We sell robot kits to schools and contest clubs and want a small walking humanoid robot kit in the range.
Pupils will build it, teach it moves and repair it in the classroom.

1. Seventeen driven joints in all, which is our contest class.
2. It walks, kicks a ball off one leg, punches forwards, waves overhead and looks to either side, all from stored poses.
3. Each knee folds to at least 90 degrees. Each arm lifts sideways to at least 130 degrees from hanging.
4. Standing straight it is no taller than 450 mm. It weighs no more than 2 kg with its battery.
5. The hands need not grip, but each must push or lift 50 g at its tip.
6. It runs from a two-cell 7.4 V pack with an XT60 plug, which is what our customers' chargers take. It draws 18 W on average and runs for half an hour on a charge.
7. The battery comes out without taking the body apart.
8. One spare motor fits any joint and is changed with hand tools, without soldering.
9. Moves are taught over a USB lead and called up from a wireless gamepad, both supplied with the kit.
10. One switch on the front cuts every motor.
11. It will fall over. A fall on its back on a flat classroom floor must not break the electronics or their plugs.
12. Use is indoors, dry, at room temperature.
13. We expect to sell 1,000 kits a year.

The maker is an ordinary small-robot firm. It has sheet-metal, machining, moulding, printing and circuit-board work in house or at nearby suppliers, and it buys catalogue parts freely.

# The design

**Where the seventeen joints go**

An overhead wave and a forward punch need two axes at the shoulder and one at the elbow. Two arms take six joints and the head one, which leaves ten for the legs. Each leg gets hip roll, hip pitch, knee, ankle pitch and ankle roll. A sixth leg axis, to turn the hip about the vertical, would cost each arm a joint, and with it the wave or the punch. So the robot has to turn by sliding its feet.

**What the legs must hold**

I estimate 1.89 kg with the battery. Seventeen servos of 60 g make 1,020 g and the pack 94 g; brackets, boards, screws and leads are the rest. The static cases I size for are on one leg:

- Knee folded to 100 degrees, hip over ankle: 1.67 kg above the knee, 64.5 × sin 50° = 49 mm off its axis, gives 0.81 N m.
- Hip roll: the free leg (0.41 kg at 65 mm) and the torso, arms and head (1.07 kg at 32.5 mm) give 0.60 N m.
- Ankle roll, weight on the sole's outer edge: 18.5 N × 47 mm = 0.87 N m.
- Ankle pitch, weight on the toe: 18.5 N × 60 mm = 1.11 N m.

A raised arm with 50 g at its tip asks only 0.16 N m of the shoulder.

One bought servo covers all of these but the toe case: 40.5 × 20 × 40 mm, metal-geared, 1.5 N m at stall and about 1.0 N m while moving. The toe case takes a tenth more than the moving figure and relies on the margin up to stall, so how long the servo can hold it without overheating must be tested before any pose uses it. While the ankle moves, the poses must keep the weight within 1.0 N m / 18.5 N = 54 mm of its axis, so the last 6 mm of the sole at toe and heel help only while the ankle holds still, and a longer sole would add nothing in motion.

**Holding a joint on both sides**

A link could hang on the servo's output disc alone. The disc's face is 26 mm from the middle of the leg, so 16 N through a knee would put 0.42 N m of bending on the output shaft. I choose a servo with a free-running idler disc on its far face, and a U-shaped yoke that spans both discs, 52 mm apart. Fourteen joints are built this way.

The head and the two shoulder pitch joints hang on the shaft alone. An arm held out sideways with 50 g at its tip bends the shoulder shaft with about 0.23 N m. I chose this to keep the shoulders narrow; the shaft and its bearings have yet to be proved under that load.

**Two brackets for most of the body**

A yoke holds the moving side of a joint. A cradle grips the next servo by its tail. They bolt web to web with four M2.5 screws on a 14 mm circle, the same pattern as the discs. Yoke to cradle makes a 64.5 mm thigh or shin; two cradles make a 74 mm upper arm; two yokes make the 55 mm ankle.

They are 2 mm aluminium 5052-H32, which bends to an inner radius of one thickness. The 14 yokes and 8 cradles weigh about 230 g. Steel of equal bending stiffness would be 1.4 mm thick and weigh about 470 g, which would take the robot past the 2 kg limit, to 2.13 kg.

At 1,000 kits there are 14,000 yokes and 8,000 cradles a year, each with two bends. That justifies progressive dies, and both parts are 20 mm wide. The other brackets run at 1,000 or 2,000 a year and are laser cut and bent on a brake. All are anodised.

**A torso that uses its servos as spacers**

A separate box frame would add parts and depth. Instead, two like plates of 1.5 mm sheet screw straight on to the faces of the hip roll servos, and their folded flanges meet round the shoulder servos. The torso is 43.5 mm deep.

The hip servos lie tail to tail. Two tails of 30 mm and a 5 mm gap put the hip axes 65 mm apart.

The head is a bare servo, upside down on a bent bracket. Its case turns 2.5 mm above the shoulders, which covers about 1 mm of scatter in the bracket.

**Hips and feet**

The hip pitch servo lies on its side in a shallow channel, tail to the rear. The thigh's yoke meets the case at 47 degrees backward, so travel is set from 45 degrees back to 95 forward.

The foot reaches 47 mm outward from the ankle axis and 28 mm inward over its lip, which ends 4.5 mm from the robot's middle. A small sideways shift therefore brings the weight over one foot. Toe and heel are alike, so one part serves left and right.

Channel and foot are 1.5 mm thick for a reason. One screw beside each shaft sits under the disc, whose underside is 23.5 mm from the servo's middle. Half the case, 1.5 mm of sheet and a 1.3 mm head make 23.05 mm, or 23.25 mm with the seat's play. With 2 mm sheet the head would touch.

**Power and the stop**

The servos want 6 V and the pack gives 7.4 V, so the controller board carries converters. All 17 servos at stall would take 17 × 2.5 = 42.5 A. Two converters share this: 20 A for the right side, and 22.5 A for the left side and head. Each gives 12 A continuously and 24 A for moments. The servos start one by one.

A chest switch that broke the main current would be large. The small rocker carries only the 0.1 A of the logic and holds a main transistor on. Opened or unplugged, it cuts every servo. There are no brakes, so the robot then sags.

The pack holds 7.4 × 1.5 = 11.1 Wh. Half an hour at 18 W takes 9 Wh and leaves some for the low-voltage cut-off. It sits in a padded tray inside the torso, and with its strap open and its plug pulled it leaves sideways.

**Leads and the fall on the back**

The controller stands on the back, where its plugs can be reached. A flat guard on posts puts its outer face 10 mm beyond the plugs, and the leads are tied to its ears so that no limb pulls on a header. The servos come with 300 mm leads. The four ankle leads go on through 200 mm extensions. Spare length lies in loose turns behind the legs and upper arms, and is drawn out as the limbs move.

**Order of assembly and service**

1. Centre every servo. Fit tray, standoffs and torso servos to the back plate, then close it with the chest plate.
2. Add switch, head and battery.
3. Bolt brackets web to web on a jig, while their screws can be reached, then fit their servos.
4. Hang legs from the hips down and arms from the shoulders out.
5. Fit receiver, controller, leads, fuse and guard. Plug in the battery, then tie the leads.

A limb servo comes out after its yoke and case screws, once any ties on its lead are cut. A torso servo means opening the torso.

**Check against the brief**

- Seventeen joints: met.
- Walking, kicking, punching, waving: joints and static torques allow them; the poses are to be tested. There is no balance sensor, and with the weight on the toe the ankle's load is a tenth above its moving torque, so moving poses must stay within the 54 mm.
- Looking to either side: met, with 90 degrees each way.
- Knee 90 degrees, arm 130: met, with 100 and 150. Some moves need another limb out of the way first, which the stored poses must respect.
- Height 450 mm: met. Hip axis to floor is 42 + 64.5 + 64.5 + 55 + 15 = 241 mm, and hip to crown 162.5 mm, so 403.5 mm.
- Mass 2 kg: not shown yet. The estimate of 1.89 kg leaves only 0.11 kg; a complete robot is to be weighed before release.
- 50 g at the hand: met, with 0.16 N m at the shoulder against about 1.0 N m.
- 7.4 V, XT60: met. 18 W and half an hour: to be tested.
- Battery removal: met, with the arm on that side raised out of the way.
- One spare motor, hand tools, no soldering: met; all seventeen servos are alike, screwed in and plugged.
- USB and gamepad: provided for; firmware to be tested.
- Front switch: met.
- Fall on the back: clearance met, by 10 mm, with the guard flat on the floor; strength to be tested. If the robot rocks on to its head, the receiver and switch plugs stand about 2 mm past the line from guard to head, so the guard must reach higher. The servo plugs lie outside the guard's edges, so an object on the floor could still reach them.
- Indoor, dry use: met; the electronics are open to the air.
- 1,000 a year: met by the choice of dies, laser and brake.

design.py (build123d, millimetres) builds the pieces and their assembly, and ends with product, the parts list, where each made piece names the folder of its shop programs. Its other words: bodies: what moves as one, the first standing still; joins: how the copies of a body hold; joints: a tree, each at 0 in the pose drawn; after: joints that move first; flexible: thin and springy; cables: drawn only; order: each copy with the way it comes from, and how far; show: about six seconds of the product at work; beside: lies by the product; yearly: how many are made in a year; spec: the ratings, loads, sizes and flows of such a product; drives: what moves each axis; tools: tool points with their payload; balances: it walks, flies, swims or balances. Part 1 of 2:

FILE: design.py
"""17-axis servo humanoid kit: seventeen two-sided robot servos in bent aluminium brackets."""

import math
from collections import defaultdict
from functools import cache

from build123d import *


# Sheet. Every bend has an inner radius of one thickness
THICK, THIN = 2.0, 1.5

# RDS3115 servo: the shaft lies along x, the tail of the case points to -z
SERVO_H, SERVO_W, SERVO_NOSE, SERVO_TAIL = 40.5, 20.0, 10.0, 30.0
FACE = SERVO_H / 2
BOSS_D, BOSS_H, SHAFT_D, SHAFT_IN = 12.0, 0.8, 6.0, 8.0
SEAMS = (9.0, -13.0)
NOSE_BEVEL, GROMMET_AT, GROMMET, GROMMET_TAPER = 1.5, -11.0, (3.6, 8.0, 5.0), 1.2
HOLE_SIDE, HOLE_AHEAD, HOLE_SPARE, HOLE_MID, HOLE_TAIL = 7.0, 7.0, 12.5, 20.0, 27.0
SPLINE_TEETH, SPLINE_D, SPLINE_ROOT, SPLINE_GRIP = 25, 5.9, 5.4, 0.02  # standard 25T servo spline; the horn is a push fit

# A bent seat is wider than the servo; the case's chamfers lead it in, and the screws draw the cheeks on to it
SEAT_PLAY = 0.4
SEAT = SERVO_H + SEAT_PLAY

# Screws and their holes
CASE_SCREW_L, CASE_PILOT, CASE_CLEAR, PILOT_DEPTH = 6.0, 1.6, 2.2, 6.0
M2, M25, M25_CLEAR, M3, M3_CLEAR = 2.0, 2.5, 2.7, 3.0, 3.2
IDLER_SCREW_L, IDLER_PILOT, IDLER_HEAD = 6.0, 2.4, (7.0, 1.2)
TAB_SCREW_L, TAB_SHOULDER, TAB_FORK = 5.0, (2.6, THIN + 2 * SEAT_PLAY), 2.8

# Horn and idler, as they come with the servo: z = 0 is the face that the cheek lies on
DISC_D, DISC_T, DISC_FACE, HUB_D, HUB_END, HUB_FILLET, DISC_EDGE = 20.0, 2.5, 26.0, 9.0, 4.4, 0.5, 0.3
BOLT_CIRCLE, CENTRE_HOLE = 14.0, 8.0
HORN_FLOOR, SPLINE_END = 1.1, 1.5
IDLER_BORE, IDLER_RECESS_D, IDLER_RECESS, IDLER_PLAY, IDLER_FLOAT = 6.0, 7.6, 1.7, 0.2, 0.4

# Yoke and cradles; REACH is from the web's outer face to the servo's axis
BRACKET_W = 20.0
YOKE_REACH, YOKE_SPAN, YOKE_SPARE_X = 27.5, 2 * (DISC_FACE + THICK), 16.5
CRADLE_REACH, CRADLE_SPAN = 37.0, SEAT + 2 * THICK
HIP_REACH, HIP_SPAN, HIP_LENGTH, HIP_FLANGE = 14.5, SEAT + 2 * THIN, SERVO_NOSE + SERVO_TAIL, 11.5
HIP_AHEAD = HIP_LENGTH / 2 - SERVO_NOSE
BOSS_CLEAR = 7.0
BOLT_STEP = BOLT_CIRCLE / 2 * math.sin(math.radians(45))

# Torso plate: y = 0 is the line of the hip roll axes
HIP_X, SHOULDER_Z = 32.5, 105.0
CHEST_X, CHEST_TOP, CHEST_BOTTOM, CHEST_Y = 71.5, SHOULDER_Z + SERVO_NOSE, -11.0, FACE + THIN
ARMPIT, WAIST_X, HIP_CLEAR = (67.0, 71.5), 36.0, 12.5
TAB_X, TAB_BOTTOM, TAB_DEPTH, SIDE_DEPTH = CHEST_X - HIP_SPAN, 104.5, 17.5, 21.5
NOTCH_X, NOTCH_Z, NOTCH_CORNER = 20.5, 98.0, 29.0
EYE_CORNERS, EYE_R = ((5.2, 52.8), (39.5, 67.0), (5.2, 31.5)), 2.2
SWITCH_Z, SWITCH_WINDOW = 63.0, (13.5, 9.0)
SHOULDER_HOLES_AT, SHOULDER_HOLES_STEP = (49.0, 96.3), 14.4
EDGE_HOLES = ((56.0, 68.0), (48.5, 47.0), (40.5, 30.0))
BOARD_HOLE_X, BOARD_Z, BOARD_HOLE_Z, BOARD_SPARE_Z = 18.0, 60.0, 25.5, (28.0, 78.0)
WAIST_HOLE = (7.0, 19.5)
NECK_HOLES_Z, NECK_HOLE_D = (82.0, 74.5), 2.4

# Neck bracket. The gap under the head takes up the play of its screws and a degree in each bend
HEAD_Y, HEAD_GAP = 18.0, 2.5
HEAD_Z = CHEST_TOP + HEAD_GAP + FACE
NECK_T, NECK_W, NECK_LEG_W, NECK_SLOPE, NECK_BOTTOM = 2.5, 22.0, 32.0, 25.0, 70.5

# Foot: x runs outward from the ankle roll axis
SOLE, FOOT_IN, FOOT_OUT, FOOT_HALF = 15.0, -26.5, 47.0, 60.0
FOOT_CHAMFER, FOOT_R = (31.0, 36.0), 5.0
LIP_X, LIP_HALF, LIP_H = -28.0, 46.0, 8.0
FOOT_TAB_X, FOOT_TAB_TOP, FOOT_TAB_KNEE, FOOT_TAB_SLANT, RELIEF = (-14.5, 34.0), 18.0, 9.0, 4.0, 3.0
SLOT_Y, SLOT_INNER, SLOT_OUTER = (34.0, 50.0), (-12.0, 1.0), (13.0, 32.0, 23.0)

# Hand
HAND_W, KNUCKLE_W, TIP_W = 42.0, 35.0, 25.0
HAND_OUT, PALM, FINGER, KNUCKLE_ANGLE = 12.5, 26.5, 33.0, 22.0
PALM_WINDOW, FINGER_WINDOW, HAND_WINDOW_W = (5.5, 22.5), (24.0, 6.5), 17.0

# Battery on its tray, 8 above the hip servos
BATTERY, PAD_T, PAD_SQUEEZE, PAD_FLAP, STRAP = (72.0, 34.0, 17.0), 1.5, 0.5, 12.0, (10.0, 1.0)
BATTERY_Y = BATTERY[1] / 2 + PAD_T - FACE
TRAY_Z, TRAY_X = 18.0, BATTERY[0] / 2 + PAD_T + THIN
TRAY_DEPTH, TRAY_END_W, TRAY_END_H, TRAY_BACK_W, TRAY_BACK_H, STUD_L = 28.0, 20.0, 10.0, 46.0, 21.5, 8.0

# Controller, seen from behind about the middle of its four holes, and the guard over it
BOARD, BOARD_RISE, BOARD_R, STANDOFF_H, POST_H, POST_THREAD = (72.0, 94.0, 1.6), 9.0, 2.0, 15.0, 25.0, 6.0
PIN_PITCH, PIN_W, PIN_HOLE, PLUG_H, PLUG_KEY, CONTACT_GRIP = 2.54, 0.64, 1.0, 14.0, 0.7, 0.03  # JR servo plugs, 0.1 inch
SHROUD_H, SHROUD_WALL, SHROUD_PLAY, EXTENSION_BASE, EXTENSION_X = 6.5, 0.7, 0.1, 10.5, 15.0
PLUG_T = PIN_PITCH - 0.1
SHROUD_T = PLUG_T + 2 * (SHROUD_PLAY + SHROUD_WALL)
HEADER_X, HEADER_STEP, HEADER_BANKS = 30.0, 4.5, ((1.5, 5), (31.5, 4))  # leg, arm: first row, number of rows
RECEIVER_PINS, RECEIVER_HEADER_AT, SWITCH_HEADER_AT = 6, (25.0, 52.0), (-30.0, 52.0)
XT60, XT60_WALL, XT60_DEPTH, XT60_GRIP, XT60_PITCH, XT60_HOLE, XT60_MOUTH, XT60_AT = (15.5, 8.2), 0.8, 7.5, 13.0, 7.2, 2.7, 16.4, (0.0, -28.0)  # XT60 plug
FUSE_HOLDER, FUSE_PINS, FUSE_HOLE, FUSE_AT, SOLDER_GAP = (16.0, 6.7, 7.5), (9.92, 3.4), 1.78, (0.0, -21.2), 0.3
FUSE, FUSE_BLADE, FUSE_PITCH = (10.9, 3.8, 8.8), (2.8, 0.8, 6.5), 8.1  # mini blade fuse, ISO 8820-3
GUARD, GUARD_NOTCH, GUARD_VENT, GUARD_VENT_STEP, EAR_W, EAR_BAR, TIE_SLOT = (46.0, 60.0), (28.0, 18.0), (26.0, 5.0), 9.0, 7.0, 4.0, (1.5, 3.2)
RECEIVER, RECEIVER_AT, TAPE_T, EDGING_T = (24.0, 42.0, 12.0), (-36.5, 43.0), 1.0, 0.8
WIRE_D, RIBBON_D, POWER_D, TIE = 1.2, 1.0, 3.0, (2.5, 0.9)

GAMEPAD_AT, GAMEPAD_TURN, POD_Y, POD_R, POD_TOP, STICK_AT = (-134.6, 26.0), -3.0, 48.0, 22.0, 50.0, (-22.0, 23.0)
POD_RECESS, PAD_SEAM, PAD_SEAM_AT, PAD_SEAM_SLOPE = 0.6, 0.5, (-9.0, 0.0, 27.5), 21.0
USB_AT, USB_COIL, USB_D = (-43.0, -62.0), (24.0, 66.0), 4.0

POSE = {"head": 9,
        "left shoulder pitch": 14, "left shoulder roll": 37, "left elbow": -20,
        "right shoulder pitch": 0, "right shoulder roll": 12, "right elbow": -30,
        "left hip roll": 1, "left hip pitch": 10, "left knee": 27, "left ankle pitch": 17, "left ankle roll": -1,
        "right hip roll": 19, "right hip pitch": 47, "right knee": 91, "right ankle pitch": 42, "right ankle roll": 3}
# Working ranges that the controller allows within the servos' 180 degrees
RANGE = {"head": (-90, 90), "shoulder pitch": (-90, 90), "shoulder roll": (-10, 150), "elbow": (-90, 90), "hip roll": (-10, 60),
         "hip pitch": (-45, 95), "knee": (0, 100), "ankle pitch": (-60, 60), "ankle roll": (-30, 30)}
LIMB = YOKE_REACH + CRADLE_REACH
SIDES = (1, -1)
BOTTOM = (Align.CENTER, Align.CENTER, Align.MIN)
TOP = (Align.CENTER, Align.CENTER, Align.MAX)


# ---------------------------------------------------------------- sheet-metal features

def root(x, y, heading):
    """Where a bend starts on a sheet's underside; the flange leaves toward heading, in degrees from +x."""
    return Location((x, y, 0), (0, 0, heading - 90))


def flange(start, leaf, width, t, angle=90):
    """Adds a bend and the flat leaf beyond it, and gives the leaf's place."""
    axis = start * Pos(0, 0, 2 * t)
    revolve(start * Pos(0, 0, t / 2) * Rot(90, 0, 0) * Face.make_rect(width, t), Axis(axis.position, Plane(axis).x_dir), angle)
    place = axis * Rot(angle, 0, 0) * Pos(0, 0, -2 * t)
    extrude(place * leaf, amount=t, dir=Plane(place).z_dir)
    return place


def both(points):
    return [(side * x, y) for x, y in points for side in SIDES]


def round_corners(sketch, points, radius):
    fillet([v for v in sketch.vertices() if any(math.dist((v.X, v.Y), p) < 0.01 for p in points)], radius)


def horn_holes(at=(0, 0), turn=45, d=M25_CLEAR):
    """The kit's pattern: four holes on the bolt circle round a centre hole."""
    with BuildSketch() as holes:
        with Locations(at):
            Circle(CENTRE_HOLE / 2)
            with PolarLocations(BOLT_CIRCLE / 2, 4, turn):
                Circle(d / 2)
    return holes.sketch


def round_cheek(centre):
    with BuildSketch() as cheek:
        Rectangle(BRACKET_W, centre, align=(Align.CENTER, Align.MIN))
        with Locations((0, centre)):
            Circle(BRACKET_W / 2)
    return cheek.sketch


def u_roots(span, t):
    return [root(side * (span / 2 - 2 * t), 0, 90 - 90 * side) for side in SIDES]


# ---------------------------------------------------------------- brackets

def yoke_web():
    with BuildSketch() as web:
        Rectangle(YOKE_SPAN - 4 * THICK, BRACKET_W)
        add(horn_holes(), mode=Mode.SUBTRACT)
        with GridLocations(2 * YOKE_SPARE_X, 2 * BOLT_STEP, 2, 2):
            Circle(M25_CLEAR / 2, mode=Mode.SUBTRACT)
    return web.sketch


def yoke_cheek():
    centre = YOKE_REACH - 2 * THICK
    with BuildSketch() as cheek:
        add(round_cheek(centre))
        add(horn_holes((0, centre), 0), mode=Mode.SUBTRACT)
        with Locations(both([(BOLT_STEP, centre - BOLT_STEP)])):
            Circle(CASE_CLEAR / 2, mode=Mode.SUBTRACT)
    return cheek.sketch


@cache
def make_yoke():
    """Long U that spans a servo's horn and idler."""
    with BuildPart() as yoke:
        extrude(yoke_web(), THICK)
        for start in u_roots(YOKE_SPAN, THICK):
            flange(start, yoke_cheek(), BRACKET_W, THICK)
    return yoke.part


def cradle_web():
    with BuildSketch() as web:
        Rectangle(CRADLE_SPAN - 4 * THICK, BRACKET_W)
        add(horn_holes(), mode=Mode.SUBTRACT)
    return web.sketch


def cradle_cheek():
    centre = CRADLE_REACH - HOLE_MID - 2 * THICK
    with BuildSketch() as cheek:
        add(round_cheek(centre))
        add(horn_holes((0, centre), 0, CASE_CLEAR), mode=Mode.SUBTRACT)
    return cheek.sketch


@cache
def make_cradle():
    """Short U that holds a servo by its tail."""
    with BuildPart() as cradle:
        extrude(cradle_web(), THICK)
        for start in u_roots(CRADLE_SPAN, THICK):
            flange(start, cradle_cheek(), BRACKET_W, THICK)
    return cradle.part


def hip_web():
    with BuildSketch() as web:
        Rectangle(HIP_SPAN - 4 * THIN, HIP_LENGTH)
        add(horn_holes(), mode=Mode.SUBTRACT)
    return web.sketch


def hip_flange(side):
    axis = HIP_REACH - 2 * THIN
    with BuildSketch() as leaf:
        Rectangle(HIP_LENGTH, HIP_FLANGE - 2 * THIN, align=(Align.CENTER, Align.MIN))
        fillet(leaf.vertices().group_by(Axis.Y)[-1], 1)
        with Locations((-side * HIP_AHEAD, axis)):
            Circle(BOSS_CLEAR, mode=Mode.SUBTRACT)
        with Locations([(side * (back - HIP_AHEAD), axis - HOLE_SIDE) for back in (-HOLE_AHEAD, HOLE_SPARE, HOLE_MID, HOLE_TAIL)]):
            Circle(CASE_CLEAR / 2, mode=Mode.SUBTRACT)
    return leaf.sketch


@cache
def make_hip_cradle():
    """Shallow channel that holds the hip pitch servo on its side."""
    with BuildPart() as cradle:
        extrude(hip_web(), THIN)
        for side, start in zip(SIDES, u_roots(HIP_SPAN, THIN)):
            flange(start, hip_flange(side), HIP_LENGTH, THIN)
    return cradle.part


SIDE_W, TAB_W = CHEST_TOP - ARMPIT[1], CHEST_TOP - TAB_BOTTOM
SHOULDER_HOLES = [(SHOULDER_HOLES_AT[0] + i * SHOULDER_HOLES_STEP / 2, SHOULDER_HOLES_AT[1] + j * SHOULDER_HOLES_STEP / 2) for i in SIDES for j in SIDES]
NECK_HOLES = both([(HOLE_SIDE, z) for z in NECK_HOLES_Z])
BOARD_HOLES = both([(BOARD_HOLE_X, side * BOARD_HOLE_Z) for side in SIDES])


def torso_face():
    outer, inner, crotch = CHEST_X - 2 * THIN, TAB_X + 2 * THIN, HIP_X - HIP_CLEAR
    relief = TAB_BOTTOM - THIN
    with BuildSketch() as face:
        with BuildLine():
            Polyline((crotch, 0), (crotch, CHEST_BOTTOM), (0, CHEST_BOTTOM), (0, NOTCH_Z), (NOTCH_X, NOTCH_Z), (NOTCH_CORNER, relief), (inner + THIN / 2, relief))
            ThreePointArc((inner + THIN / 2, relief), (inner + THIN, relief + THIN / 2), (inner + THIN / 2, TAB_BOTTOM))
            Polyline((inner + THIN / 2, TAB_BOTTOM), (inner, TAB_BOTTOM), (inner, CHEST_TOP), (outer, CHEST_TOP), (outer, ARMPIT[1]), ARMPIT, (WAIST_X, HIP_CLEAR), (HIP_X, HIP_CLEAR))
            RadiusArc((HIP_X, HIP_CLEAR), (crotch, 0), -HIP_CLEAR)
        make_face()
        round_corners(face, [(crotch, CHEST_BOTTOM), (WAIST_X, HIP_CLEAR), (NOTCH_X, NOTCH_Z)], 2)
        with BuildSketch(mode=Mode.SUBTRACT) as eye:
            Polygon(*EYE_CORNERS[::-1], align=None)
            fillet(eye.vertices(), EYE_R)
        mirror(about=Plane.YZ)
        with Locations((0, SWITCH_Z)):
            RectangleRounded(*SWITCH_WINDOW, 0.4, mode=Mode.SUBTRACT)
        with Locations(both([*SHOULDER_HOLES, *EDGE_HOLES, WAIST_HOLE, *[(BOARD_HOLE_X, z) for z in (BOARD_Z - BOARD_HOLE_Z, BOARD_Z + BOARD_HOLE_Z, *BOARD_SPARE_Z)]])):
            Circle(M3_CLEAR / 2, mode=Mode.SUBTRACT)
        with Locations(*NECK_HOLES, (0, NECK_HOLES_Z[1])):
            Circle(NECK_HOLE_D / 2, mode=Mode.SUBTRACT)
        with Locations(both([(HIP_X - HOLE_TAIL, 0), *[(HIP_X - back, side * HOLE_SIDE) for back in (HOLE_MID, HOLE_TAIL) for side in SIDES]])):
            Circle(CASE_CLEAR / 2, mode=Mode.SUBTRACT)
    return face.sketch


def torso_side(side):
    """Half of the wall that carries a shoulder servo's output face"""
    shaft, middle = side * (SERVO_NOSE - SIDE_W / 2), CHEST_Y - 2 * THIN
    with BuildSketch() as leaf:
        Rectangle(SIDE_W, SIDE_DEPTH - 2 * THIN, align=(Align.CENTER, Align.MIN))
        fillet(leaf.vertices().group_by(Axis.Y)[-1], 1)
        with Locations((shaft - side * SERVO_NOSE, middle)):
            SlotCenterToCenter(2 * SERVO_NOSE, 2 * BOSS_CLEAR, mode=Mode.SUBTRACT)
        with Locations([(shaft + side * back, middle - HOLE_SIDE) for back in (HOLE_SPARE, HOLE_MID, HOLE_TAIL)]):
            Circle(CASE_CLEAR / 2, mode=Mode.SUBTRACT)
    return leaf.sketch


def torso_tab(side):
    """Tab in the neck notch; its fork slides round a shoulder screw in the servo's idler face."""
    shaft, middle = side * (TAB_W / 2 - SERVO_NOSE), CHEST_Y - 2 * THIN
    with BuildSketch() as leaf:
        Rectangle(TAB_W, TAB_DEPTH - 2 * THIN, align=(Align.CENTER, Align.MIN))
        with Locations((shaft, middle)):
            Circle((BOSS_D + 1) / 2, mode=Mode.SUBTRACT)
        with Locations((shaft + side * HOLE_AHEAD, middle)):
            SlotCenterToCenter(2 * HOLE_SIDE, TAB_FORK, rotation=90, mode=Mode.SUBTRACT)
        fillet(leaf.vertices().group_by(Axis.Y)[-1], 0.3)
    return leaf.sketch


def torso_flanges():
    return [*[(root(side * (TAB_X + 2 * THIN), CHEST_TOP - TAB_W / 2, 90 + 90 * side), torso_tab(side), TAB_W) for side in SIDES],
            *[(root(side * (CHEST_X - 2 * THIN), CHEST_TOP - SIDE_W / 2, 90 - 90 * side), torso_side(side), SIDE_W) for side in SIDES]]


@cache
def make_torso_plate():
    """Chest and back: two like plates whose flanges meet round the shoulder servos."""
    with BuildPart() as plate:
        extrude(torso_face(), THIN, dir=(0, 0, 1))
        for start, leaf, width in torso_flanges():
            flange(start, leaf, width, THIN)
    return plate.part


FOOT_TAB_W, FOOT_TAB_MID, FOOT_TAB_ROOT = FOOT_TAB_X[1] - FOOT_TAB_X[0], sum(FOOT_TAB_X) / 2, SEAT / 2 + 2 * THIN


def foot_sole():
    lip = LIP_X + 2 * THIN
    corners = [(FOOT_IN, -FOOT_HALF), (FOOT_CHAMFER[0], -FOOT_HALF), (FOOT_OUT, -FOOT_CHAMFER[1]), (FOOT_OUT, FOOT_CHAMFER[1]), (FOOT_CHAMFER[0], FOOT_HALF), (FOOT_IN, FOOT_HALF)]
    with BuildSketch() as sole:
        Polygon(*corners, align=None)
        fillet(sole.vertices(), FOOT_R)
        with Locations((lip, 0)):
            Rectangle(2 * RELIEF, 2 * LIP_HALF, align=(Align.MAX, Align.CENTER), mode=Mode.SUBTRACT)
        with Locations([(lip - THIN, side * (LIP_HALF + THIN / 2)) for side in SIDES]):
            SlotOverall(4 * THIN, THIN, mode=Mode.SUBTRACT)
        with Locations((FOOT_TAB_MID, 0)):
            Rectangle(FOOT_TAB_W, 2 * FOOT_TAB_ROOT, mode=Mode.SUBTRACT)
            with GridLocations(FOOT_TAB_W + RELIEF, 0, 2, 1):
                RectangleRounded(RELIEF, 2 * (FOOT_TAB_ROOT + THIN), 0.75, mode=Mode.SUBTRACT)
        with BuildSketch(mode=Mode.SUBTRACT) as slots:
            with Locations((sum(SLOT_INNER) / 2, sum(SLOT_Y) / 2)):
                Rectangle(SLOT_INNER[1] - SLOT_INNER[0], SLOT_Y[1] - SLOT_Y[0])
            Polygon((SLOT_OUTER[0], SLOT_Y[0]), (SLOT_OUTER[1], SLOT_Y[0]), (SLOT_OUTER[2], SLOT_Y[1]), (SLOT_OUTER[0], SLOT_Y[1]), align=None)
            fillet(slots.vertices(), 1)
            mirror(about=Plane.XZ)
    return sole.sketch


def foot_tab(side):
    """Tab folded out of the sole's window that carries the ankle roll servo."""
    half, knee, top, axis = FOOT_TAB_W / 2, FOOT_TAB_KNEE - 2 * THIN, FOOT_TAB_TOP - 2 * THIN, SOLE - 2 * THIN
    shaft = side * FOOT_TAB_MID
    with BuildSketch() as leaf:
        Polygon((half, 0), (half, knee), (half - FOOT_TAB_SLANT, top), (FOOT_TAB_SLANT - half, top), (-half, knee), (-half, 0), align=None)
        fillet(leaf.vertices().group_by(Axis.Y)[-1], 1)
        with Locations((shaft, axis + BOSS_CLEAR)):
            SlotCenterToCenter(2 * BOSS_CLEAR, 2 * BOSS_CLEAR, rotation=90, mode=Mode.SUBTRACT)
        with Locations((shaft - side * HOLE_TAIL, axis), *[(shaft - side * back, axis - HOLE_SIDE) for back in (-HOLE_AHEAD, HOLE_SPARE, HOLE_MID, HOLE_TAIL)]):
            Circle(CASE_CLEAR / 2, mode=Mode.SUBTRACT)
    return leaf.sketch


def plain_leaf(width, length, holes=(), d=None):
    with BuildSketch() as leaf:
        Rectangle(width, length, align=(Align.CENTER, Align.MIN))
        fillet(leaf.vertices().group_by(Axis.Y)[-1], 1)
        if holes:
            with Locations(holes):
                Circle(d / 2, mode=Mode.SUBTRACT)
    return leaf.sketch


def foot_flanges():
    return [(root(LIP_X + 2 * THIN, 0, 180), plain_leaf(2 * LIP_HALF, LIP_H - 2 * THIN), 2 * LIP_HALF),
            *[(root(FOOT_TAB_MID, side * FOOT_TAB_ROOT, -90 * side), foot_tab(side), FOOT_TAB_W) for side in SIDES]]


@cache
def make_foot():
    """Slotted sole with a lip on its inner edge; toe and heel are alike, so it serves left and right."""
    with BuildPart() as foot:
        extrude(foot_sole(), THIN, dir=(0, 0, 1))
        for start, leaf, width in foot_flanges():
            flange(start, leaf, width, THIN)
    return foot.part


HAND_ROOT = HAND_OUT - 2 * THIN


def hand_base():
    with BuildSketch() as base:
        with Locations((-BRACKET_W / 2, 0)):
            Rectangle(BRACKET_W / 2 + HAND_ROOT, HAND_W, align=(Align.MIN, Align.CENTER))
        fillet(base.vertices().group_by(Axis.X)[0], 1)
        add(horn_holes(), mode=Mode.SUBTRACT)
    return base.sketch


def blade(wide, narrow, length, window, tip=False):
    """A tapered panel with a three-cornered window, given by its apex and its base."""
    apex, base = window
    corners = [(0, apex), (HAND_WINDOW_W / 2, base), (-HAND_WINDOW_W / 2, base)]
    with BuildSketch() as panel:
        Polygon((wide / 2, 0), (narrow / 2, length), (-narrow / 2, length), (-wide / 2, 0), align=None)
        if tip:
            fillet(panel.vertices().group_by(Axis.Y)[-1], 1)
        with BuildSketch(mode=Mode.SUBTRACT) as hole:
            Polygon(*(corners if apex < base else corners[::-1]), align=None)
            fillet(hole.vertices(), 0.75)
    return panel.sketch


def hand_palm():
    return blade(HAND_W, KNUCKLE_W, PALM, PALM_WINDOW)


def hand_finger():
    return blade(KNUCKLE_W, TIP_W, FINGER, FINGER_WINDOW, tip=True)


@cache
def make_hand():
    with BuildPart() as hand:
        extrude(hand_base(), THIN)
        palm = flange(root(HAND_ROOT, 0, 0), hand_palm(), HAND_W, THIN)
        flange(palm * Pos(0, PALM), hand_finger(), KNUCKLE_W, THIN, KNUCKLE_ANGLE)
    return hand.part


# The neck bracket's shelf, ramp and leg
NECK_SHELF = BRACKET_W / 2 + 1.5
NECK_RAMP = (HEAD_Y + FACE - NECK_SHELF - 2 * NECK_T) / math.cos(math.radians(NECK_SLOPE))
NECK_LEG_TOP = HEAD_Z - DISC_FACE - 2 * NECK_T - NECK_RAMP * math.sin(math.radians(NECK_SLOPE))
NECK_THREADS = [(x, NECK_LEG_TOP - z) for x, z in NECK_HOLES]


def neck_shelf():
    with BuildSketch() as shelf:
        Rectangle(NECK_W, 2 * NECK_SHELF)
        fillet(shelf.vertices().group_by(Axis.Y)[0], NECK_W / 4)
        add(horn_holes(), mode=Mode.SUBTRACT)
    return shelf.sketch


def neck_ramp():
    """Widens toward the leg, and is parallel where it lies on the brake's die."""
    edge = [(NECK_W / 2, 0), (NECK_W / 2, NECK_RAMP / 3), (NECK_LEG_W / 2, 2 * NECK_RAMP / 3), (NECK_LEG_W / 2, NECK_RAMP)]
    with BuildSketch() as ramp:
        Polygon(*edge, *[(-x, y) for x, y in edge[::-1]], align=None)
        round_corners(ramp, both(edge[1:3]), 4)
    return ramp.sketch


def neck_leg(threads=()):
    return plain_leaf(NECK_LEG_W, NECK_LEG_TOP - NECK_BOTTOM, threads, M2)


@cache
def make_neck_bracket():
    """Holds the head servo's horn high enough for the head to turn over the shoulders"""
    with BuildPart() as neck:
        extrude(neck_shelf(), NECK_T)
        ramp = flange(root(0, NECK_SHELF, 90), neck_ramp(), NECK_W, NECK_T, NECK_SLOPE)
        flange(ramp * Pos(0, NECK_RAMP), neck_leg(NECK_THREADS), NECK_LEG_W, NECK_T, 90 - NECK_SLOPE)
    return neck.part


TRAY_ROOT, STUD_Z = FACE - 2 * THIN, BOARD_Z - BOARD_HOLE_Z


def tray_floor():
    with BuildSketch() as floor:
        with Locations((0, TRAY_ROOT)):
            Rectangle(TRAY_BACK_W, TRAY_DEPTH, align=(Align.CENTER, Align.MAX))
        with Locations((0, BATTERY_Y)):
            RectangleRounded(2 * TRAY_X - 8 * THIN, TRAY_DEPTH, 2)
            Rectangle(2 * TRAY_X - 4 * THIN, TRAY_END_W)
    return floor.sketch


def tray_flanges():
    studs = both([(BOARD_HOLE_X, STUD_Z - TRAY_Z - 2 * THIN)])
    return [*[(root(side * (TRAY_X - 2 * THIN), BATTERY_Y, 90 - 90 * side), plain_leaf(TRAY_END_W, TRAY_END_H - 2 * THIN), TRAY_END_W) for side in SIDES],
            (root(0, TRAY_ROOT, 90), plain_leaf(TRAY_BACK_W, TRAY_BACK_H - 2 * THIN, studs, M3), TRAY_BACK_W)]


@cache
def make_battery_tray():
    """Hangs on the back plate by two flush studs. With the strap open the battery lifts over an end and comes out sideways"""
    with BuildPart() as tray:
        extrude(tray_floor(), THIN)
        for start, leaf, width in tray_flanges():
            flange(start, leaf, width, THIN)
    return tray.part


def guard_plate():
    with BuildSketch() as plate:
        RectangleRounded(*GUARD, 3)
        with GridLocations(0, 2 * BOARD_HOLE_Z, 1, 2):
            RectangleRounded(2 * HEADER_X + EAR_BAR, EAR_W, 1)
        with Locations((0, -GUARD[1] / 2)):
            RectangleRounded(GUARD_NOTCH[0], 2 * GUARD_NOTCH[1], 3, mode=Mode.SUBTRACT)
        round_corners(plate, both([(GUARD_NOTCH[0] / 2, -GUARD[1] / 2)]), 2)
        with Locations((0, GUARD_NOTCH[1] / 2)), GridLocations(0, GUARD_VENT_STEP, 1, 4):
            SlotOverall(*GUARD_VENT, mode=Mode.SUBTRACT)
        with GridLocations(2 * HEADER_X - EAR_BAR - TIE_SLOT[0], 2 * BOARD_HOLE_Z, 2, 2):
            RectangleRounded(*TIE_SLOT, 0.3, mode=Mode.SUBTRACT)
        with Locations(BOARD_HOLES):
            Circle(M3_CLEAR / 2, mode=Mode.SUBTRACT)
    return plate.sketch


@cache
def make_guard():
    """Meets the floor before the plugs do in a fall on the back. The leads are tied to its ears; plugs and fuse stay within reach"""
    with BuildPart() as guard:
        extrude(guard_plate(), THIN)
    return guard.part


# ---------------------------------------------------------------- the board

def pin_row(count, pitch=PIN_PITCH):
    return [((k - (count - 1) / 2) * pitch, 0) for k in range(count)]


# Servo headers on the board: ground outermost, then 6 V, then the signal
HEADER_ROWS = [first + k * HEADER_STEP for first, count in HEADER_BANKS for k in range(count)]
HEADERS = [Location((side * HEADER_X, y, 0), (0, 0, 90 - 90 * side)) for side in SIDES for y in HEADER_ROWS]


@cache
def make_controller_board():
    """18-channel servo controller with the battery's inlet, the main switch transistor and two 6 V converters"""
    with BuildPart() as board:
        with BuildSketch():
            with Locations((0, BOARD_RISE)):
                RectangleRounded(*BOARD[:2], BOARD_R)
            with Locations(BOARD_HOLES):
                Circle(M3_CLEAR / 2, mode=Mode.SUBTRACT)
            for places, count in ((HEADERS, 3), (RECEIVER_HEADER_AT, RECEIVER_PINS), (SWITCH_HEADER_AT, 2)):
                with Locations(places), Locations(pin_row(count)):
                    Circle(PIN_HOLE / 2, mode=Mode.SUBTRACT)
            with Locations(XT60_AT), Locations(pin_row(2, XT60_PITCH)):
                Circle(XT60_HOLE / 2, mode=Mode.SUBTRACT)
            with Locations(FUSE_AT), GridLocations(*FUSE_PINS, 2, 2):
                Circle(FUSE_HOLE / 2, mode=Mode.SUBTRACT)
        extrude(amount=BOARD[2])
    return board.part


# ---------------------------------------------------------------- bought pieces

def spline_points(tip, gullet):
    return [((tip if k % 2 else gullet) / 2 * math.cos(a), (tip if k % 2 else gullet) / 2 * math.sin(a))
            for k in range(2 * SPLINE_TEETH) for a in [math.pi * k / SPLINE_TEETH]]


SOCKET_D, SOCKET_MOUTH = SPLINE_ROOT - SPLINE_GRIP, SPLINE_D + 2 * DISC_EDGE


def disc():
    """The blank that horn and idler share, with its four M2.5 threads."""
    with BuildPart() as blank:
        Cylinder(DISC_D / 2, DISC_T, align=TOP)
        Cylinder(HUB_D / 2, HUB_END, align=TOP)
        chamfer([e for e in blank.edges().filter_by(GeomType.CIRCLE) if e.radius > HUB_D / 2 + 1 or e.center().Z < -DISC_T - 1], DISC_EDGE)
        fillet([e for e in blank.edges().filter_by(GeomType.CIRCLE) if abs(e.radius - HUB_D / 2) < 0.01 and abs(e.center().Z + DISC_T) < 0.01], HUB_FILLET)
        with PolarLocations(BOLT_CIRCLE / 2, 4):
            Hole(M25 / 2)
    return blank.part


@cache
def make_horn():
    with BuildPart() as horn:
        add(disc())
        Hole(M3_CLEAR / 2)
        with Locations((0, 0, -HORN_FLOOR)):
            Cylinder(SOCKET_D / 2 - 0.05, HUB_END, align=TOP, mode=Mode.SUBTRACT)
        with BuildSketch(Plane.XY.offset(-SPLINE_END)):
            Polygon(*spline_points(SPLINE_D - SPLINE_GRIP, SOCKET_D), align=None)
        extrude(amount=-HUB_END, mode=Mode.SUBTRACT)
        with Locations((0, 0, -HUB_END)):
            Cone(SOCKET_MOUTH / 2, SOCKET_MOUTH / 2 - 1, 1, align=BOTTOM, mode=Mode.SUBTRACT)
    return horn.part


@cache
def make_idler():
    """Its screw's head is sunk, so it is captive before the yoke goes on; it gives way along its pin to let the yoke in."""
    with BuildPart() as idler:
        add(disc())
        CounterBoreHole(IDLER_BORE / 2, IDLER_RECESS_D / 2, IDLER_RECESS)
        chamfer(idler.edges().filter_by(GeomType.CIRCLE).group_by(Axis.Z)[0].sort_by(SortBy.RADIUS)[0], DISC_EDGE)
    return idler.part


CASE_HOLES = [(0, -HOLE_TAIL), *both([(HOLE_SIDE, z) for z in (HOLE_AHEAD, -HOLE_MID, -HOLE_TAIL)])]
PIN_END = DISC_FACE - IDLER_RECESS + IDLER_FLOAT


@cache
def make_servo_case():
    """Three mouldings round motor, four spur stages, two ball bearings, potentiometer and driver."""
    with BuildPart() as case:
        with BuildSketch(Plane.YZ) as section:
            with Locations((0, (SERVO_NOSE - SERVO_TAIL) / 2)):
                RectangleRounded(SERVO_W, SERVO_NOSE + SERVO_TAIL, 1.2)
        extrude(amount=FACE, both=True)
        chamfer([e for f in case.faces().filter_by(Axis.X) for e in f.edges()], 0.5)
        with BuildSketch(Plane.XZ):
            with Locations(both([(FACE, SERVO_NOSE)])):
                RegularPolygon(NOSE_BEVEL, 4)
        extrude(amount=SERVO_W, both=True, mode=Mode.SUBTRACT)
        with BuildSketch([Plane.YZ.offset(x) for x in SEAMS]):
            add(section.sketch_local)
            offset(amount=-0.2, mode=Mode.SUBTRACT)
        extrude(amount=0.15, both=True, mode=Mode.SUBTRACT)
        with Locations(Plane.YZ):
            Cylinder(BOSS_D / 2, SERVO_H + 2 * BOSS_H)
            Cylinder((IDLER_BORE - IDLER_PLAY) / 2, PIN_END, align=TOP)
        chamfer(case.faces().sort_by(Axis.X)[0].edges(), DISC_EDGE)
        with BuildSketch(Plane.YZ.offset(GROMMET_AT)), Locations((0, SERVO_NOSE)):
            Trapezoid(*GROMMET[1:], math.degrees(math.atan2(GROMMET[2], GROMMET_TAPER)), align=(Align.CENTER, Align.MIN))
        extrude(amount=GROMMET[0] / 2, both=True)
        fillet(case.faces().sort_by(Axis.Z)[-1].edges(), 0.8)
        with Locations(Plane.YZ.offset(FACE)):
            Cylinder(SHAFT_D / 2 + 0.03, 2 * SHAFT_IN, mode=Mode.SUBTRACT)
        with Locations(Plane.YZ.offset(-PIN_END)):
            Cylinder(IDLER_PILOT / 2, IDLER_SCREW_L + 1, align=BOTTOM, mode=Mode.SUBTRACT)
        with Locations([Plane.YZ.offset(side * FACE) for side in SIDES]), Locations(CASE_HOLES):
            Cylinder(CASE_PILOT / 2, 2 * PILOT_DEPTH, mode=Mode.SUBTRACT)
    return case.part


@cache
def make_servo_output():
    """The output shaft, in the horn's coordinates."""
    with BuildPart() as output:
        with Locations((0, 0, -HUB_END - 0.2)):
            Cylinder(SHAFT_D / 2, DISC_FACE - HUB_END - FACE + SHAFT_IN - 0.3, align=TOP)
        with BuildSketch(Plane.XY.offset(-HUB_END - 0.2)):
            Polygon(*spline_points(SPLINE_D, SPLINE_ROOT), align=None)
        extrude(amount=HUB_END - SPLINE_END + 0.1)
        with Locations((0, 0, -HORN_FLOOR)):
            Cylinder(SPLINE_ROOT / 2 - 0.1, 1, align=TOP)
            Hole(M3 / 2, PILOT_DEPTH)
    return output.part


def pan_screw(d, length, head, high, point=0.12):
    with BuildPart() as screw:
        with BuildSketch(Plane.XZ):
            with BuildLine():
                Polyline((0.29 * head, high), (0, high), (0, -length), (d / 2 - point * d, -length), (d / 2, point * d - length), (d / 2, 0), (head / 2, 0), (head / 2, 0.45 * high))
                TangentArc((head / 2, 0.45 * high), (0.29 * head, high), tangent=(0, 1))
            make_face()
        revolve()
        with BuildSketch(Plane.XY.offset(high)):
            Rectangle(0.52 * head, 0.13 * head)
            Rectangle(0.13 * head, 0.52 * head)
        extrude(amount=-0.55 * high, mode=Mode.SUBTRACT)
    return screw.part


@cache
def make_case_screw():
    return pan_screw(2.0, CASE_SCREW_L, 3.5, 1.3, point=0.25)


@cache
def make_idler_screw():
    return pan_screw(M3, IDLER_SCREW_L, *IDLER_HEAD, point=0.25)


@cache
def make_tab_screw():
    """Tightens on its shoulder, at z = 0, and leaves room for the tab under its head."""
    with BuildPart() as screw:
        with Locations((0, 0, TAB_SHOULDER[1])):
            add(pan_screw(2.0, TAB_SHOULDER[1] + TAB_SCREW_L, 4.0, 1.3, point=0.25))
        Cylinder(TAB_SHOULDER[0] / 2, TAB_SHOULDER[1], align=BOTTOM)
    return screw.part


@cache
def make_disc_screw():
    return pan_screw(M25, 5, 5.0, 2.1)


@cache
def make_web_screw():
    return pan_screw(M25, 6, 5.0, 2.1)


@cache
def make_long_web_screw():
    return pan_screw(M25, 8, 5.0, 2.1)


@cache
def make_neck_screw():
    return pan_screw(M2, 4, 4.0, 1.6)


@cache
def make_m3_screw():
    return pan_screw(M3, 5, 5.6, 2.4)


@cache
def make_stud():
    with BuildPart() as stud:
        Cylinder(M3 / 2, STUD_L, align=BOTTOM)
        chamfer(stud.faces().sort_by(Axis.Z)[-1].edges(), 0.12 * M3)
    return stud.part


def hexagon(flats, high, bore):
    with BuildPart() as part:
        with BuildSketch():
            RegularPolygon(flats / 2, 6, major_radius=False)
            Circle(bore / 2, mode=Mode.SUBTRACT)
        extrude(amount=high)
    return part.part


@cache
def make_nut():
    return hexagon(5.0, 2.0, M25)


@cache
def make_standoff():
    return hexagon(5.0, STANDOFF_H, M3)


@cache
def make_guard_post():
    with BuildPart() as post:
        with BuildSketch():
            RegularPolygon(2.5, 6, major_radius=False)
        extrude(amount=POST_H)
        Cylinder(M3 / 2, POST_THREAD, align=TOP)
        chamfer(post.faces().sort_by(Axis.Z)[0].edges(), 0.12 * M3)
        with Locations((0, 0, POST_H)):
            Hole(M3 / 2, POST_THREAD)
    return post.part


SWITCH_BEZEL, SWITCH_BODY, SWITCH_TAG, SWITCH_TAG_X = (15.0, 10.5, 1.5), (13.1, 8.6, 10.0), (0.6, 3.6, 5.0), 2.5


@cache
def make_switch():
    """KCD11 snap-in rocker; z = 0 is the panel's face."""
    half = SWITCH_BODY[0] / 2
    with BuildPart() as switch:
        Box(*SWITCH_BEZEL, align=BOTTOM)
        chamfer(switch.faces().sort_by(Axis.Z)[-1].edges(), 0.5)
        Box(*SWITCH_BODY, align=TOP)
        with BuildSketch(Plane.XZ):
            Polygon((-5, 1), (5, 1), (5, 4.2), (0, 2.6), (-5, 2.2), align=None)
        extrude(amount=3.4, both=True)
        with BuildSketch(Plane.XZ):
            Polygon((half, -6), (half + 0.6, -THIN - 0.05), (half, -THIN - 0.05), align=None)
            mirror(about=Plane.YZ)
        extrude(amount=2, both=True)
        with Locations([(side * SWITCH_TAG_X, 0, -SWITCH_BODY[2]) for side in SIDES]):
            Box(*SWITCH_TAG, align=TOP)
    return switch.part


def block(size, radius):
    with BuildPart() as part:
        Box(*size, align=BOTTOM)
        fillet(part.edges().filter_by(Axis.Z), radius)
    return part.part


@cache
def make_battery():
    with BuildPart() as battery:
        Box(*BATTERY, align=BOTTOM)
        fillet(battery.edges(), 2)
    return battery.part


@cache
def make_battery_pad():
    """A cross of foam, folded up round the battery."""
    with BuildPart() as pad:
        for size, edges in (((BATTERY[0] + 2 * PAD_T, TRAY_END_W), Axis.Y), ((BATTERY[0] / 2, BATTERY[1] + 2 * PAD_T), Axis.X)):
            strip = Box(*size, PAD_FLAP, align=BOTTOM, mode=Mode.PRIVATE)
            add(strip.fillet(2 * PAD_T, strip.edges().filter_by(edges).group_by(Axis.Z)[0]))
        with Locations((0, 0, PAD_T + PAD_SQUEEZE)):
            add(make_battery(), mode=Mode.SUBTRACT)
    return pad.part


@cache
def make_battery_strap():
    """Hook-and-loop band round tray and battery, lapped on top; z = 0 is the tray's underside."""
    top = THIN + PAD_T + BATTERY[2]
    edge = [(TRAY_X, 0), (TRAY_X, TRAY_END_H), (BATTERY[0] / 2 - 0.6, top)]
    with BuildPart() as strap:
        with BuildSketch(Plane.XZ):
            with BuildSketch(mode=Mode.PRIVATE) as inside:
                Polygon(*edge, *[(-x, z) for x, z in edge[::-1]], align=None)
                round_corners(inside, both(edge[:1]), 2 * THIN)
                round_corners(inside, both(edge[2:]), 2)
            offset(inside.sketch, STRAP[1], mode=Mode.ADD)
            with Locations((BATTERY[0] / 4, top + STRAP[1])):
                Rectangle(BATTERY[0] / 3, 2 * STRAP[1])
            add(inside.sketch, mode=Mode.SUBTRACT)
        extrude(amount=STRAP[0] / 2, both=True)
    return strap.part


@cache
def make_edging():
    """Channel that lines the back plate's window for the power wires; z = 0 is the plate's outer face."""
    with BuildPart() as edging:
        with BuildSketch(Plane.XY.offset(EDGING_T)):
            RectangleRounded(SWITCH_WINDOW[0] + 3, SWITCH_WINDOW[1] + 3, 2)
            RectangleRounded(SWITCH_WINDOW[0] - 2 * EDGING_T, SWITCH_WINDOW[1] - 2 * EDGING_T, 1, mode=Mode.SUBTRACT)
        extrude(amount=-THIN - 2 * EDGING_T)
        with BuildSketch():
            Rectangle(2 * SWITCH_WINDOW[0], 2 * SWITCH_WINDOW[1])
            RectangleRounded(*SWITCH_WINDOW, 0.4, mode=Mode.SUBTRACT)
        extrude(amount=-THIN, mode=Mode.SUBTRACT)
    return edging.part


@cache
def make_receiver():
    with BuildPart() as receiver:
        add(block(RECEIVER, 2))
        chamfer(receiver.faces().sort_by(Axis.Z)[-1].edges(), 1.2)
    return receiver.part


@cache
def make_receiver_tape():
    return block((12, 22, TAPE_T), 1)


@cache
def make_socket_tape():
    return block((8, 12, TAPE_T), 1)


@cache
def make_fuse_holder():
    with BuildPart() as holder:
        add(block(FUSE_HOLDER, 0.5))
        with GridLocations(*FUSE_PINS, 2, 2):
            Cylinder((FUSE_HOLE - SOLDER_GAP) / 2, 2.8, align=TOP)
        with Locations((0, 0, FUSE_HOLDER[2])), Locations(pin_row(2, FUSE_PITCH)):
            Box(FUSE_BLADE[0] + 0.2, FUSE_BLADE[1] - CONTACT_GRIP, FUSE_BLADE[2] + 0.2, align=TOP, mode=Mode.SUBTRACT)
    return holder.part


@cache
def make_fuse():
    with BuildPart() as fuse:
        add(block(FUSE, 0.8))
        with Locations(pin_row(2, FUSE_PITCH)):
            Box(*FUSE_BLADE, align=TOP)
    return fuse.part


def xt60_outline(inset=0.0):
    """Two cut corners key it."""
    with BuildSketch() as outline:
        Rectangle(XT60[0] - 2 * inset, XT60[1] - 2 * inset)
        chamfer(outline.vertices().group_by(Axis.X)[-1], 2.5 - 0.6 * inset)
    return outline.sketch


XT60_FACE = Plane((0, -XT60_MOUTH, XT60[1] / 2), x_dir=(1, 0, 0), z_dir=(0, -1, 0))


@cache
def make_battery_socket():
    """Lies on the board with its pins at the origin; the mouth stands out over the lower edge."""
    with BuildPart() as socket:
        extrude(XT60_FACE * xt60_outline(), -XT60_MOUTH - 2)
        extrude(XT60_FACE * xt60_outline(XT60_WALL), -XT60_DEPTH, mode=Mode.SUBTRACT)
        with Locations(pin_row(2, XT60_PITCH)):
            Cylinder((XT60_HOLE - SOLDER_GAP) / 2, 6)
    return socket.part


@cache
def make_battery_plug():
    with BuildPart() as plug:
        extrude(XT60_FACE * xt60_outline(), XT60_GRIP)
        extrude(XT60_FACE * xt60_outline(XT60_WALL - CONTACT_GRIP / 2), 0.2 - XT60_DEPTH)
    return plug.part


def plug_outline(count, play=0.0):
    """Two cut corners key it."""
    with BuildSketch() as outline:
        Rectangle(count * PIN_PITCH + 0.2 + 2 * play, PLUG_T + 2 * play)
        chamfer(outline.vertices().group_by(Axis.Y)[0], PLUG_KEY)
    return outline.sketch


def header(count, base=PIN_PITCH, tails=3.0):
    """Pins in a shroud that takes the plug one way round only."""
    mouth = plug_outline(count, SHROUD_PLAY)
    size = mouth.bounding_box().size
    with BuildPart() as part:
        Box(size.X + 2 * SHROUD_WALL, size.Y + 2 * SHROUD_WALL, base + SHROUD_H, align=BOTTOM)
        extrude(Pos(0, 0, base) * mouth, SHROUD_H, mode=Mode.SUBTRACT)
        chamfer(part.faces().sort_by(Axis.Z)[-1].inner_wires()[0].edges(), 0.3)
        with Locations((0, 0, -tails)), Locations(pin_row(count)):
            Box(PIN_W, PIN_W, tails + base + SHROUD_H - 0.7, align=BOTTOM)
    return part.part


def plug(count):
    """Crimp housing with spring contacts."""
    with BuildPart() as part:
        extrude(plug_outline(count), PLUG_H)
        with Locations(pin_row(count)):
            Box(PIN_W - CONTACT_GRIP, PIN_W - CONTACT_GRIP, 7, align=BOTTOM, mode=Mode.SUBTRACT)
    return part.part


@cache
def make_servo_header():
    return header(3)


@cache
def make_extension_socket():
    return header(3, EXTENSION_BASE, 0)


@cache
def make_servo_plug():
    return plug(3)


@cache
def make_receiver_header():
    return header(RECEIVER_PINS)


@cache
def make_receiver_plug():
    return plug(RECEIVER_PINS)


@cache
def make_switch_header():
    return header(2)


@cache
def make_switch_plug():
    return plug(2)


def ear_tie(leads):
    """Drawn tight round an ear's bar and a stack of flat leads under it; z = 0 is the guard's underside."""
    high = THIN + leads * WIRE_D
    with BuildPart() as tie:
        with BuildSketch(Plane.XZ), Locations((0, THIN - high / 2)):
            RectangleRounded(EAR_BAR + 2 * TIE[1], high + 2 * TIE[1], TIE[1])
            with Locations((EAR_BAR / 2 + TIE[1], 0)):
                Rectangle(3, 3.4, align=(Align.MIN, Align.CENTER))
            Rectangle(EAR_BAR, high, mode=Mode.SUBTRACT)
        extrude(amount=TIE[0] / 2, both=True)
    return tie.part


@cache
def make_leg_tie():
    return ear_tie(5)


@cache
def make_arm_tie():
    return ear_tie(3)


@cache
def make_cable_tie():
    with BuildPart() as tie:
        with BuildSketch():
            Circle(3.6)
            with Locations((4.2, 0)):
                Rectangle(3, 3.4)
            Circle(2.7, mode=Mode.SUBTRACT)
        extrude(amount=TIE[0] / 2, both=True)
    return tie.part

@cache
def make_gamepad():
    """Two-grip wireless pad; it points along +x and stands on its grips and trigger housings."""
    grip = ((22, 0, 32, 12, 12), (6, 0, 31, 21, 15), (-10, 3, 28, 20, 17), (-26, 8, 20.5, 17, 17), (-42, 12, 14.2, 15, 14), (-54, 15, 11, 11, 10), (-60, 16, 10, 4, 4))  # x, splay, z, two radii
    with BuildPart() as pad:
        for x, splay, z, wide, high in grip:
            with BuildSketch(Plane.YZ.offset(x)), Locations((POD_Y + splay, z)):
                Ellipse(wide, high)
        loft()
        with Locations((0, POD_Y, POD_TOP)):
            Cylinder(POD_R, 14, align=TOP)
        fillet(pad.faces().sort_by(Axis.Z)[-1].edges(), 1)
        with BuildSketch(Plane.XZ.offset(-POD_Y)) as housing:
            Polygon((-4, 21), (13, 15), (18, 0), (28, 0), (33, 24), (32, POD_TOP - 1), (-4, POD_TOP - 1), align=None)
            fillet(housing.vertices(), 4)
        extrude(amount=15, both=True)
        with BuildSketch(Plane.XZ.offset(-POD_Y)):
            with Locations((33, 34)):
                RectangleRounded(8, 10, 1.5)
            with Locations((32, 15)):
                RectangleRounded(8, 19, 2, rotation=-12)
        extrude(amount=10, both=True)
        with BuildSketch(Plane.XZ):
            with Locations((3, POD_TOP - 14)):
                RectangleRounded(40, 24, 5)
        extrude(amount=-POD_Y)
        with Locations((*STICK_AT, POD_TOP - 3)):
            Cylinder(17, 23, align=TOP)
            Cylinder(12, 3, align=TOP, mode=Mode.SUBTRACT)
            with Locations((0, 0, -7)):
                Sphere(12)
            Cylinder(3.5, 9, align=BOTTOM)
        with BuildSketch(Plane.XZ, mode=Mode.PRIVATE) as cap:
            Ellipse(10, 3.5)
            split(bisect_by=Plane.YZ)
        add(Pos(*STICK_AT, POD_TOP + 7) * Solid.revolve(cap.sketch.face(), 360, Axis.Z))
        with Locations((-2, 12, POD_TOP - 2)):
            Box(4.5, 8, 3)
        with Locations((0, POD_Y, POD_TOP)), PolarLocations(0, 2, angular_range=180):
            Box(2 * POD_R - 6, 13, POD_RECESS, align=TOP, mode=Mode.SUBTRACT)
        mirror(about=Plane.XZ)
        # The seam of the two shells runs level round the front, and down the middle of each grip
        shell = pad.part
        for slope, side in ((0, Align.MIN), (PAD_SEAM_SLOPE, Align.MAX)):
            parting = Pos(*PAD_SEAM_AT) * Rot(0, -slope, 0)
            outline = (parting.inverse() * shell).intersect(Face.make_rect(400, 400)).faces().sort_by(SortBy.AREA)[-1].outer_wire()
            with BuildSketch(Plane(parting)):
                Rectangle(200, 200, align=(side, Align.CENTER))
                add(Face(outline.offset_2d(-PAD_SEAM)), mode=Mode.SUBTRACT)
            extrude(amount=PAD_SEAM / 2, both=True, mode=Mode.SUBTRACT)
        with Locations((0, -POD_Y, POD_TOP - POD_RECESS)), PolarLocations(12.5, 4):
            Cylinder(5, 3 + POD_RECESS, align=BOTTOM)
        with Locations((0, POD_Y, POD_TOP - POD_RECESS)), PolarLocations(9, 4):
            Box(9, 7.5, 3 + POD_RECESS, align=BOTTOM)
    return pad.part


def usb_plug(grip, shell):
    """The lead enters at the origin, and the metal shell points along +y."""
    with BuildPart() as part:
        Box(*grip, align=(Align.CENTER, Align.MIN, Align.CENTER))
        fillet(part.edges().filter_by(Axis.Y), 2)
        with Locations((0, grip[1], 0)):
            Box(*shell, align=(Align.CENTER, Align.MIN, Align.CENTER))
    return part.part


@cache
def make_usb_a_plug():
    return usb_plug((15, 24, 2 * USB_D), (12, 12, 4.5))  # USB type A


@cache
def make_usb_mini_plug():
    return usb_plug((10, 18, 2 * USB_D), (6.8, 7, 3))  # USB Mini-B


# ---------------------------------------------------------------- the skeleton

def frame(at, x, z):
    return Plane(origin=at, x_dir=x, z_dir=z).location


def way(place, direction=(0, 0, 1)):
    """A direction of a frame, in the product."""
    return tuple((place * Pos(*direction)).position - place.position)


X, Y, Z, FRONT, DOWN, ORIGIN = (1, 0, 0), (0, 1, 0), (0, 0, 1), (0, -1, 0), (0, 0, -1), (0, 0, 0)
SHOULDER_X = CHEST_X - CHEST_Y
AXES = [("head", "head", "torso", "head", (0, HEAD_Y, HEAD_Z), Z)]  # name, kind, parent, child, place on the parent, direction
for hand, k in (("left", 1), ("right", -1)):
    AXES += [(f"{hand} {kind}", kind, parent if parent == "torso" else f"{hand} {parent}", f"{hand} {child}", at, axis) for kind, parent, child, at, axis in (
        ("shoulder pitch", "torso", "shoulder", (k * (SHOULDER_X + DISC_FACE), 0, SHOULDER_Z), (-1, 0, 0)),
        ("shoulder roll", "shoulder", "arm", (k * YOKE_REACH, 0, 0), (0, -k, 0)),
        ("elbow", "arm", "hand", (0, 0, -2 * CRADLE_REACH), (0, -k, 0)),
        ("hip roll", "torso", "hip", (k * HIP_X, 0, 0), (0, -k, 0)),
        ("hip pitch", "hip", "thigh", (0, -HIP_AHEAD, -YOKE_REACH - HIP_REACH), (-1, 0, 0)),
        ("knee", "thigh", "shin", (0, 0, -LIMB), X),
        ("ankle pitch", "shin", "ankle", (0, 0, -LIMB), (-1, 0, 0)),
        ("ankle roll", "ankle", "foot", (0, 0, -2 * YOKE_REACH), (0, -k, 0)))]

LINK = {"torso": Location()}
for name, kind, parent, child, at, axis in AXES:
    LINK[child] = LINK[parent] * Pos(*at) * Location(ORIGIN, axis, POSE[name])
HIP_HEIGHT = SOLE - LINK["left foot"].position.Z
LINK = {body: Pos(0, 0, HIP_HEIGHT) * place for body, place in LINK.items()}
TORSO = LINK["torso"]

# ---------------------------------------------------------------- copies, and the order in which they go together

PLACES, BODIES, SERVOS, JOINS, ORDER = defaultdict(list), {body: [] for body in LINK}, {}, [], []


def copy(piece, body, place):
    PLACES[piece].append(place)
    BODIES[body].append(f"{piece}-{len(PLACES[piece])}")
    return BODIES[body][-1]


def put(names, direction=None, travel=12):
    step = {"put": [names] if isinstance(names, str) else list(names)}
    return step | {"from": direction, "travel": travel} if direction else step


def drive_in(piece, body, places):
    """Screws or nuts that go in side by side, each along its own axis."""
    return put([copy(piece, body, place) for place in places], way(places[0]), 9)


def face_of(place, side, depth):
    """The plane square to a servo's shaft, depth from its middle, on the horn's side (1) or the idler's (-1)."""
    return place * frame((side * depth, 0, 0), Y, (side, 0, 0))


def circle_of(place, turn=0):
    return [place * Rot(0, 0, turn + 90 * k) * Pos(BOLT_CIRCLE / 2, 0) for k in range(4)]


def servo(joint, body, case, output_body, horn):
    SERVOS[joint] = {"body": body, "case": case, "output body": output_body, "horn": horn,
                     "copies": [copy("Servo case", body, case), copy("Servo output", output_body, horn)]}
    return SERVOS[joint]["copies"]


def case_screws(joint, side, t, holes, seat=SEAT, piece="Case screw"):
    s = SERVOS[joint]
    return drive_in(piece, s["body"], [face_of(s["case"], side, seat / 2 + t) * Pos(y, side * z) for y, z in holes])


def horn_on(joint):
    s = SERVOS[joint]
    horn = copy("Horn", s["output body"], s["horn"])
    JOINS.append([horn, s["copies"][1], "press"])
    return put(horn, way(s["horn"]), 8)


def discs_on(joint, yoke):
    s, idler = SERVOS[joint], face_of(yoke, -1, DISC_FACE)
    return [horn_on(joint), put(copy("Idler", s["output body"], idler), way(idler), 8), drive_in("Idler screw", s["body"], [face_of(s["case"], -1, PIN_END)])]


def centre_screw(joint):
    return drive_in("M3 screw, thread lock", SERVOS[joint]["output body"], [SERVOS[joint]["horn"]])


def cheek_screws(joint, yoke):
    s = SERVOS[joint]
    return [*[drive_in("Disc screw, thread lock", s["output body"], circle_of(face_of(yoke, side, DISC_FACE + THICK))) for side in SIDES], centre_screw(joint)]


def bolted(body, first, t_first, second, t_second):
    """Two brackets web to web, set square on a jig whose pin fills their centre holes; the heads lie in the first, the nuts in the second."""
    screw = "Long web screw, thread lock" if t_first == t_second == THICK else "Web screw, thread lock"
    return [put(copy(first[0], body, first[1])), put(copy(second[0], body, second[1]), way(second[1])),
            drive_in(screw, body, circle_of(first[1] * Pos(0, 0, t_first), 45)),
            drive_in("Nut", body, [place * Rot(0, 0, 30) for place in circle_of(second[1] * Pos(0, 0, t_second), 45)])]


def group(name, steps):
    ORDER.append({"group": name, "steps": steps})
    return f"@{name}"


YOKE_WEB, CRADLE_WEB = Pos(0, 0, -YOKE_REACH), Pos(0, 0, -CRADLE_REACH)
CRADLE_SCREWS = [(0, -HOLE_TAIL), *both([(HOLE_SIDE, -HOLE_MID)])]
CHEST, BACK = TORSO * frame((0, -CHEST_Y, 0), (-1, 0, 0), Y), TORSO * frame((0, CHEST_Y, 0), X, FRONT)
BEHIND = TORSO * frame((0, CHEST_Y, 0), (-1, 0, 0), Y)
HANDS = (("left", 1), ("right", -1))

# The yoke of each two-sided joint, about its axis, with its web toward -z
YOKES = {}
for hand, k in HANDS:
    YOKES |= {f"{hand} shoulder roll": LINK[f"{hand} shoulder"] * frame((k * YOKE_REACH, 0, 0), FRONT, (k, 0, 0)),
              f"{hand} elbow": LINK[f"{hand} hand"] * frame(ORIGIN, FRONT, Z),
              f"{hand} hip roll": LINK[f"{hand} hip"] * frame(ORIGIN, FRONT, Z),
              f"{hand} hip pitch": LINK[f"{hand} thigh"] * frame(ORIGIN, (-k, 0, 0), Z),
              f"{hand} knee": LINK[f"{hand} shin"] * frame(ORIGIN, (-k, 0, 0), Z),
              f"{hand} ankle pitch": LINK[f"{hand} ankle"] * frame(ORIGIN, (-k, 0, 0), Z),
              f"{hand} ankle roll": LINK[f"{hand} ankle"] * frame((0, 0, -2 * YOKE_REACH), FRONT, DOWN)}


def yoked_servo(joint, body, case, output_body):
    return servo(joint, body, case, output_body, face_of(YOKES[joint], 1, DISC_FACE))


# Back plate with edging, battery tray, standoffs and the four torso servos
ON_TRAY = TORSO * Pos(0, BATTERY_Y, TRAY_Z)
back_plate, tray, pad = copy("Torso plate", "torso", BACK), copy("Battery tray", "torso", TORSO * Pos(0, 0, TRAY_Z)), copy("Battery pad", "torso", ON_TRAY * Pos(0, 0, THIN))
studs = [copy("Stud", "torso", BEHIND * Pos(x, z, -2 * THIN)) for x, z in both([(BOARD_HOLE_X, STUD_Z)])]
JOINS += [*[[stud, tray, "press"] for stud in studs], [pad, tray, "glue"]]
holder = group("tray", [put(tray), put(studs, FRONT), put(pad, Z, 25)])
ORDER += [put(back_plate), put(copy("Edging", "torso", BEHIND * Pos(0, SWITCH_Z)), Y), put(holder, FRONT, 15),
          put([copy("Standoff", "torso", BEHIND * Pos(x, BOARD_Z + z)) for x, z in BOARD_HOLES], Y),
          drive_in("M3 screw, thread lock", "torso", [BACK * Pos(x, z, THIN) for x, z in both([(BOARD_HOLE_X, BOARD_Z + BOARD_HOLE_Z)])])]


def shoulder_screws(joint, y):
    return case_screws(joint, 1, THIN, [(y, -HOLE_MID), (y, -HOLE_TAIL)], SERVO_H)


for hand, k in HANDS:
    pitch, shoulder_horn = f"{hand} shoulder pitch", YOKES[f"{hand} shoulder roll"] * YOKE_WEB * Rot(0, 0, 45)
    unit = servo(pitch, "torso", TORSO * frame((k * SHOULDER_X, 0, SHOULDER_Z), (k, 0, 0), Z), f"{hand} shoulder", shoulder_horn)
    pegged = group(f"{pitch} servo", [put(unit), case_screws(pitch, -1, 0, both([(HOLE_SIDE, HOLE_AHEAD)]), SERVO_H, "Tab screw")])
    ORDER += [put(yoked_servo(f"{hand} hip roll", "torso", TORSO * frame((k * HIP_X, 0, 0), FRONT, (k, 0, 0)), f"{hand} hip"), FRONT, 50),
              case_screws(f"{hand} hip roll", -1, THIN, CRADLE_SCREWS, SERVO_H), put(pegged, FRONT, 50), shoulder_screws(pitch, k * HOLE_SIDE)]

# Head on its neck bracket, and the chest plate that closes the torso
NECK = TORSO * frame((0, HEAD_Y, HEAD_Z - DISC_FACE), X, DOWN)
head_servo = servo("head", "head", LINK["head"] * frame(ORIGIN, DOWN, Y), "torso", NECK * Rot(0, 0, 45))
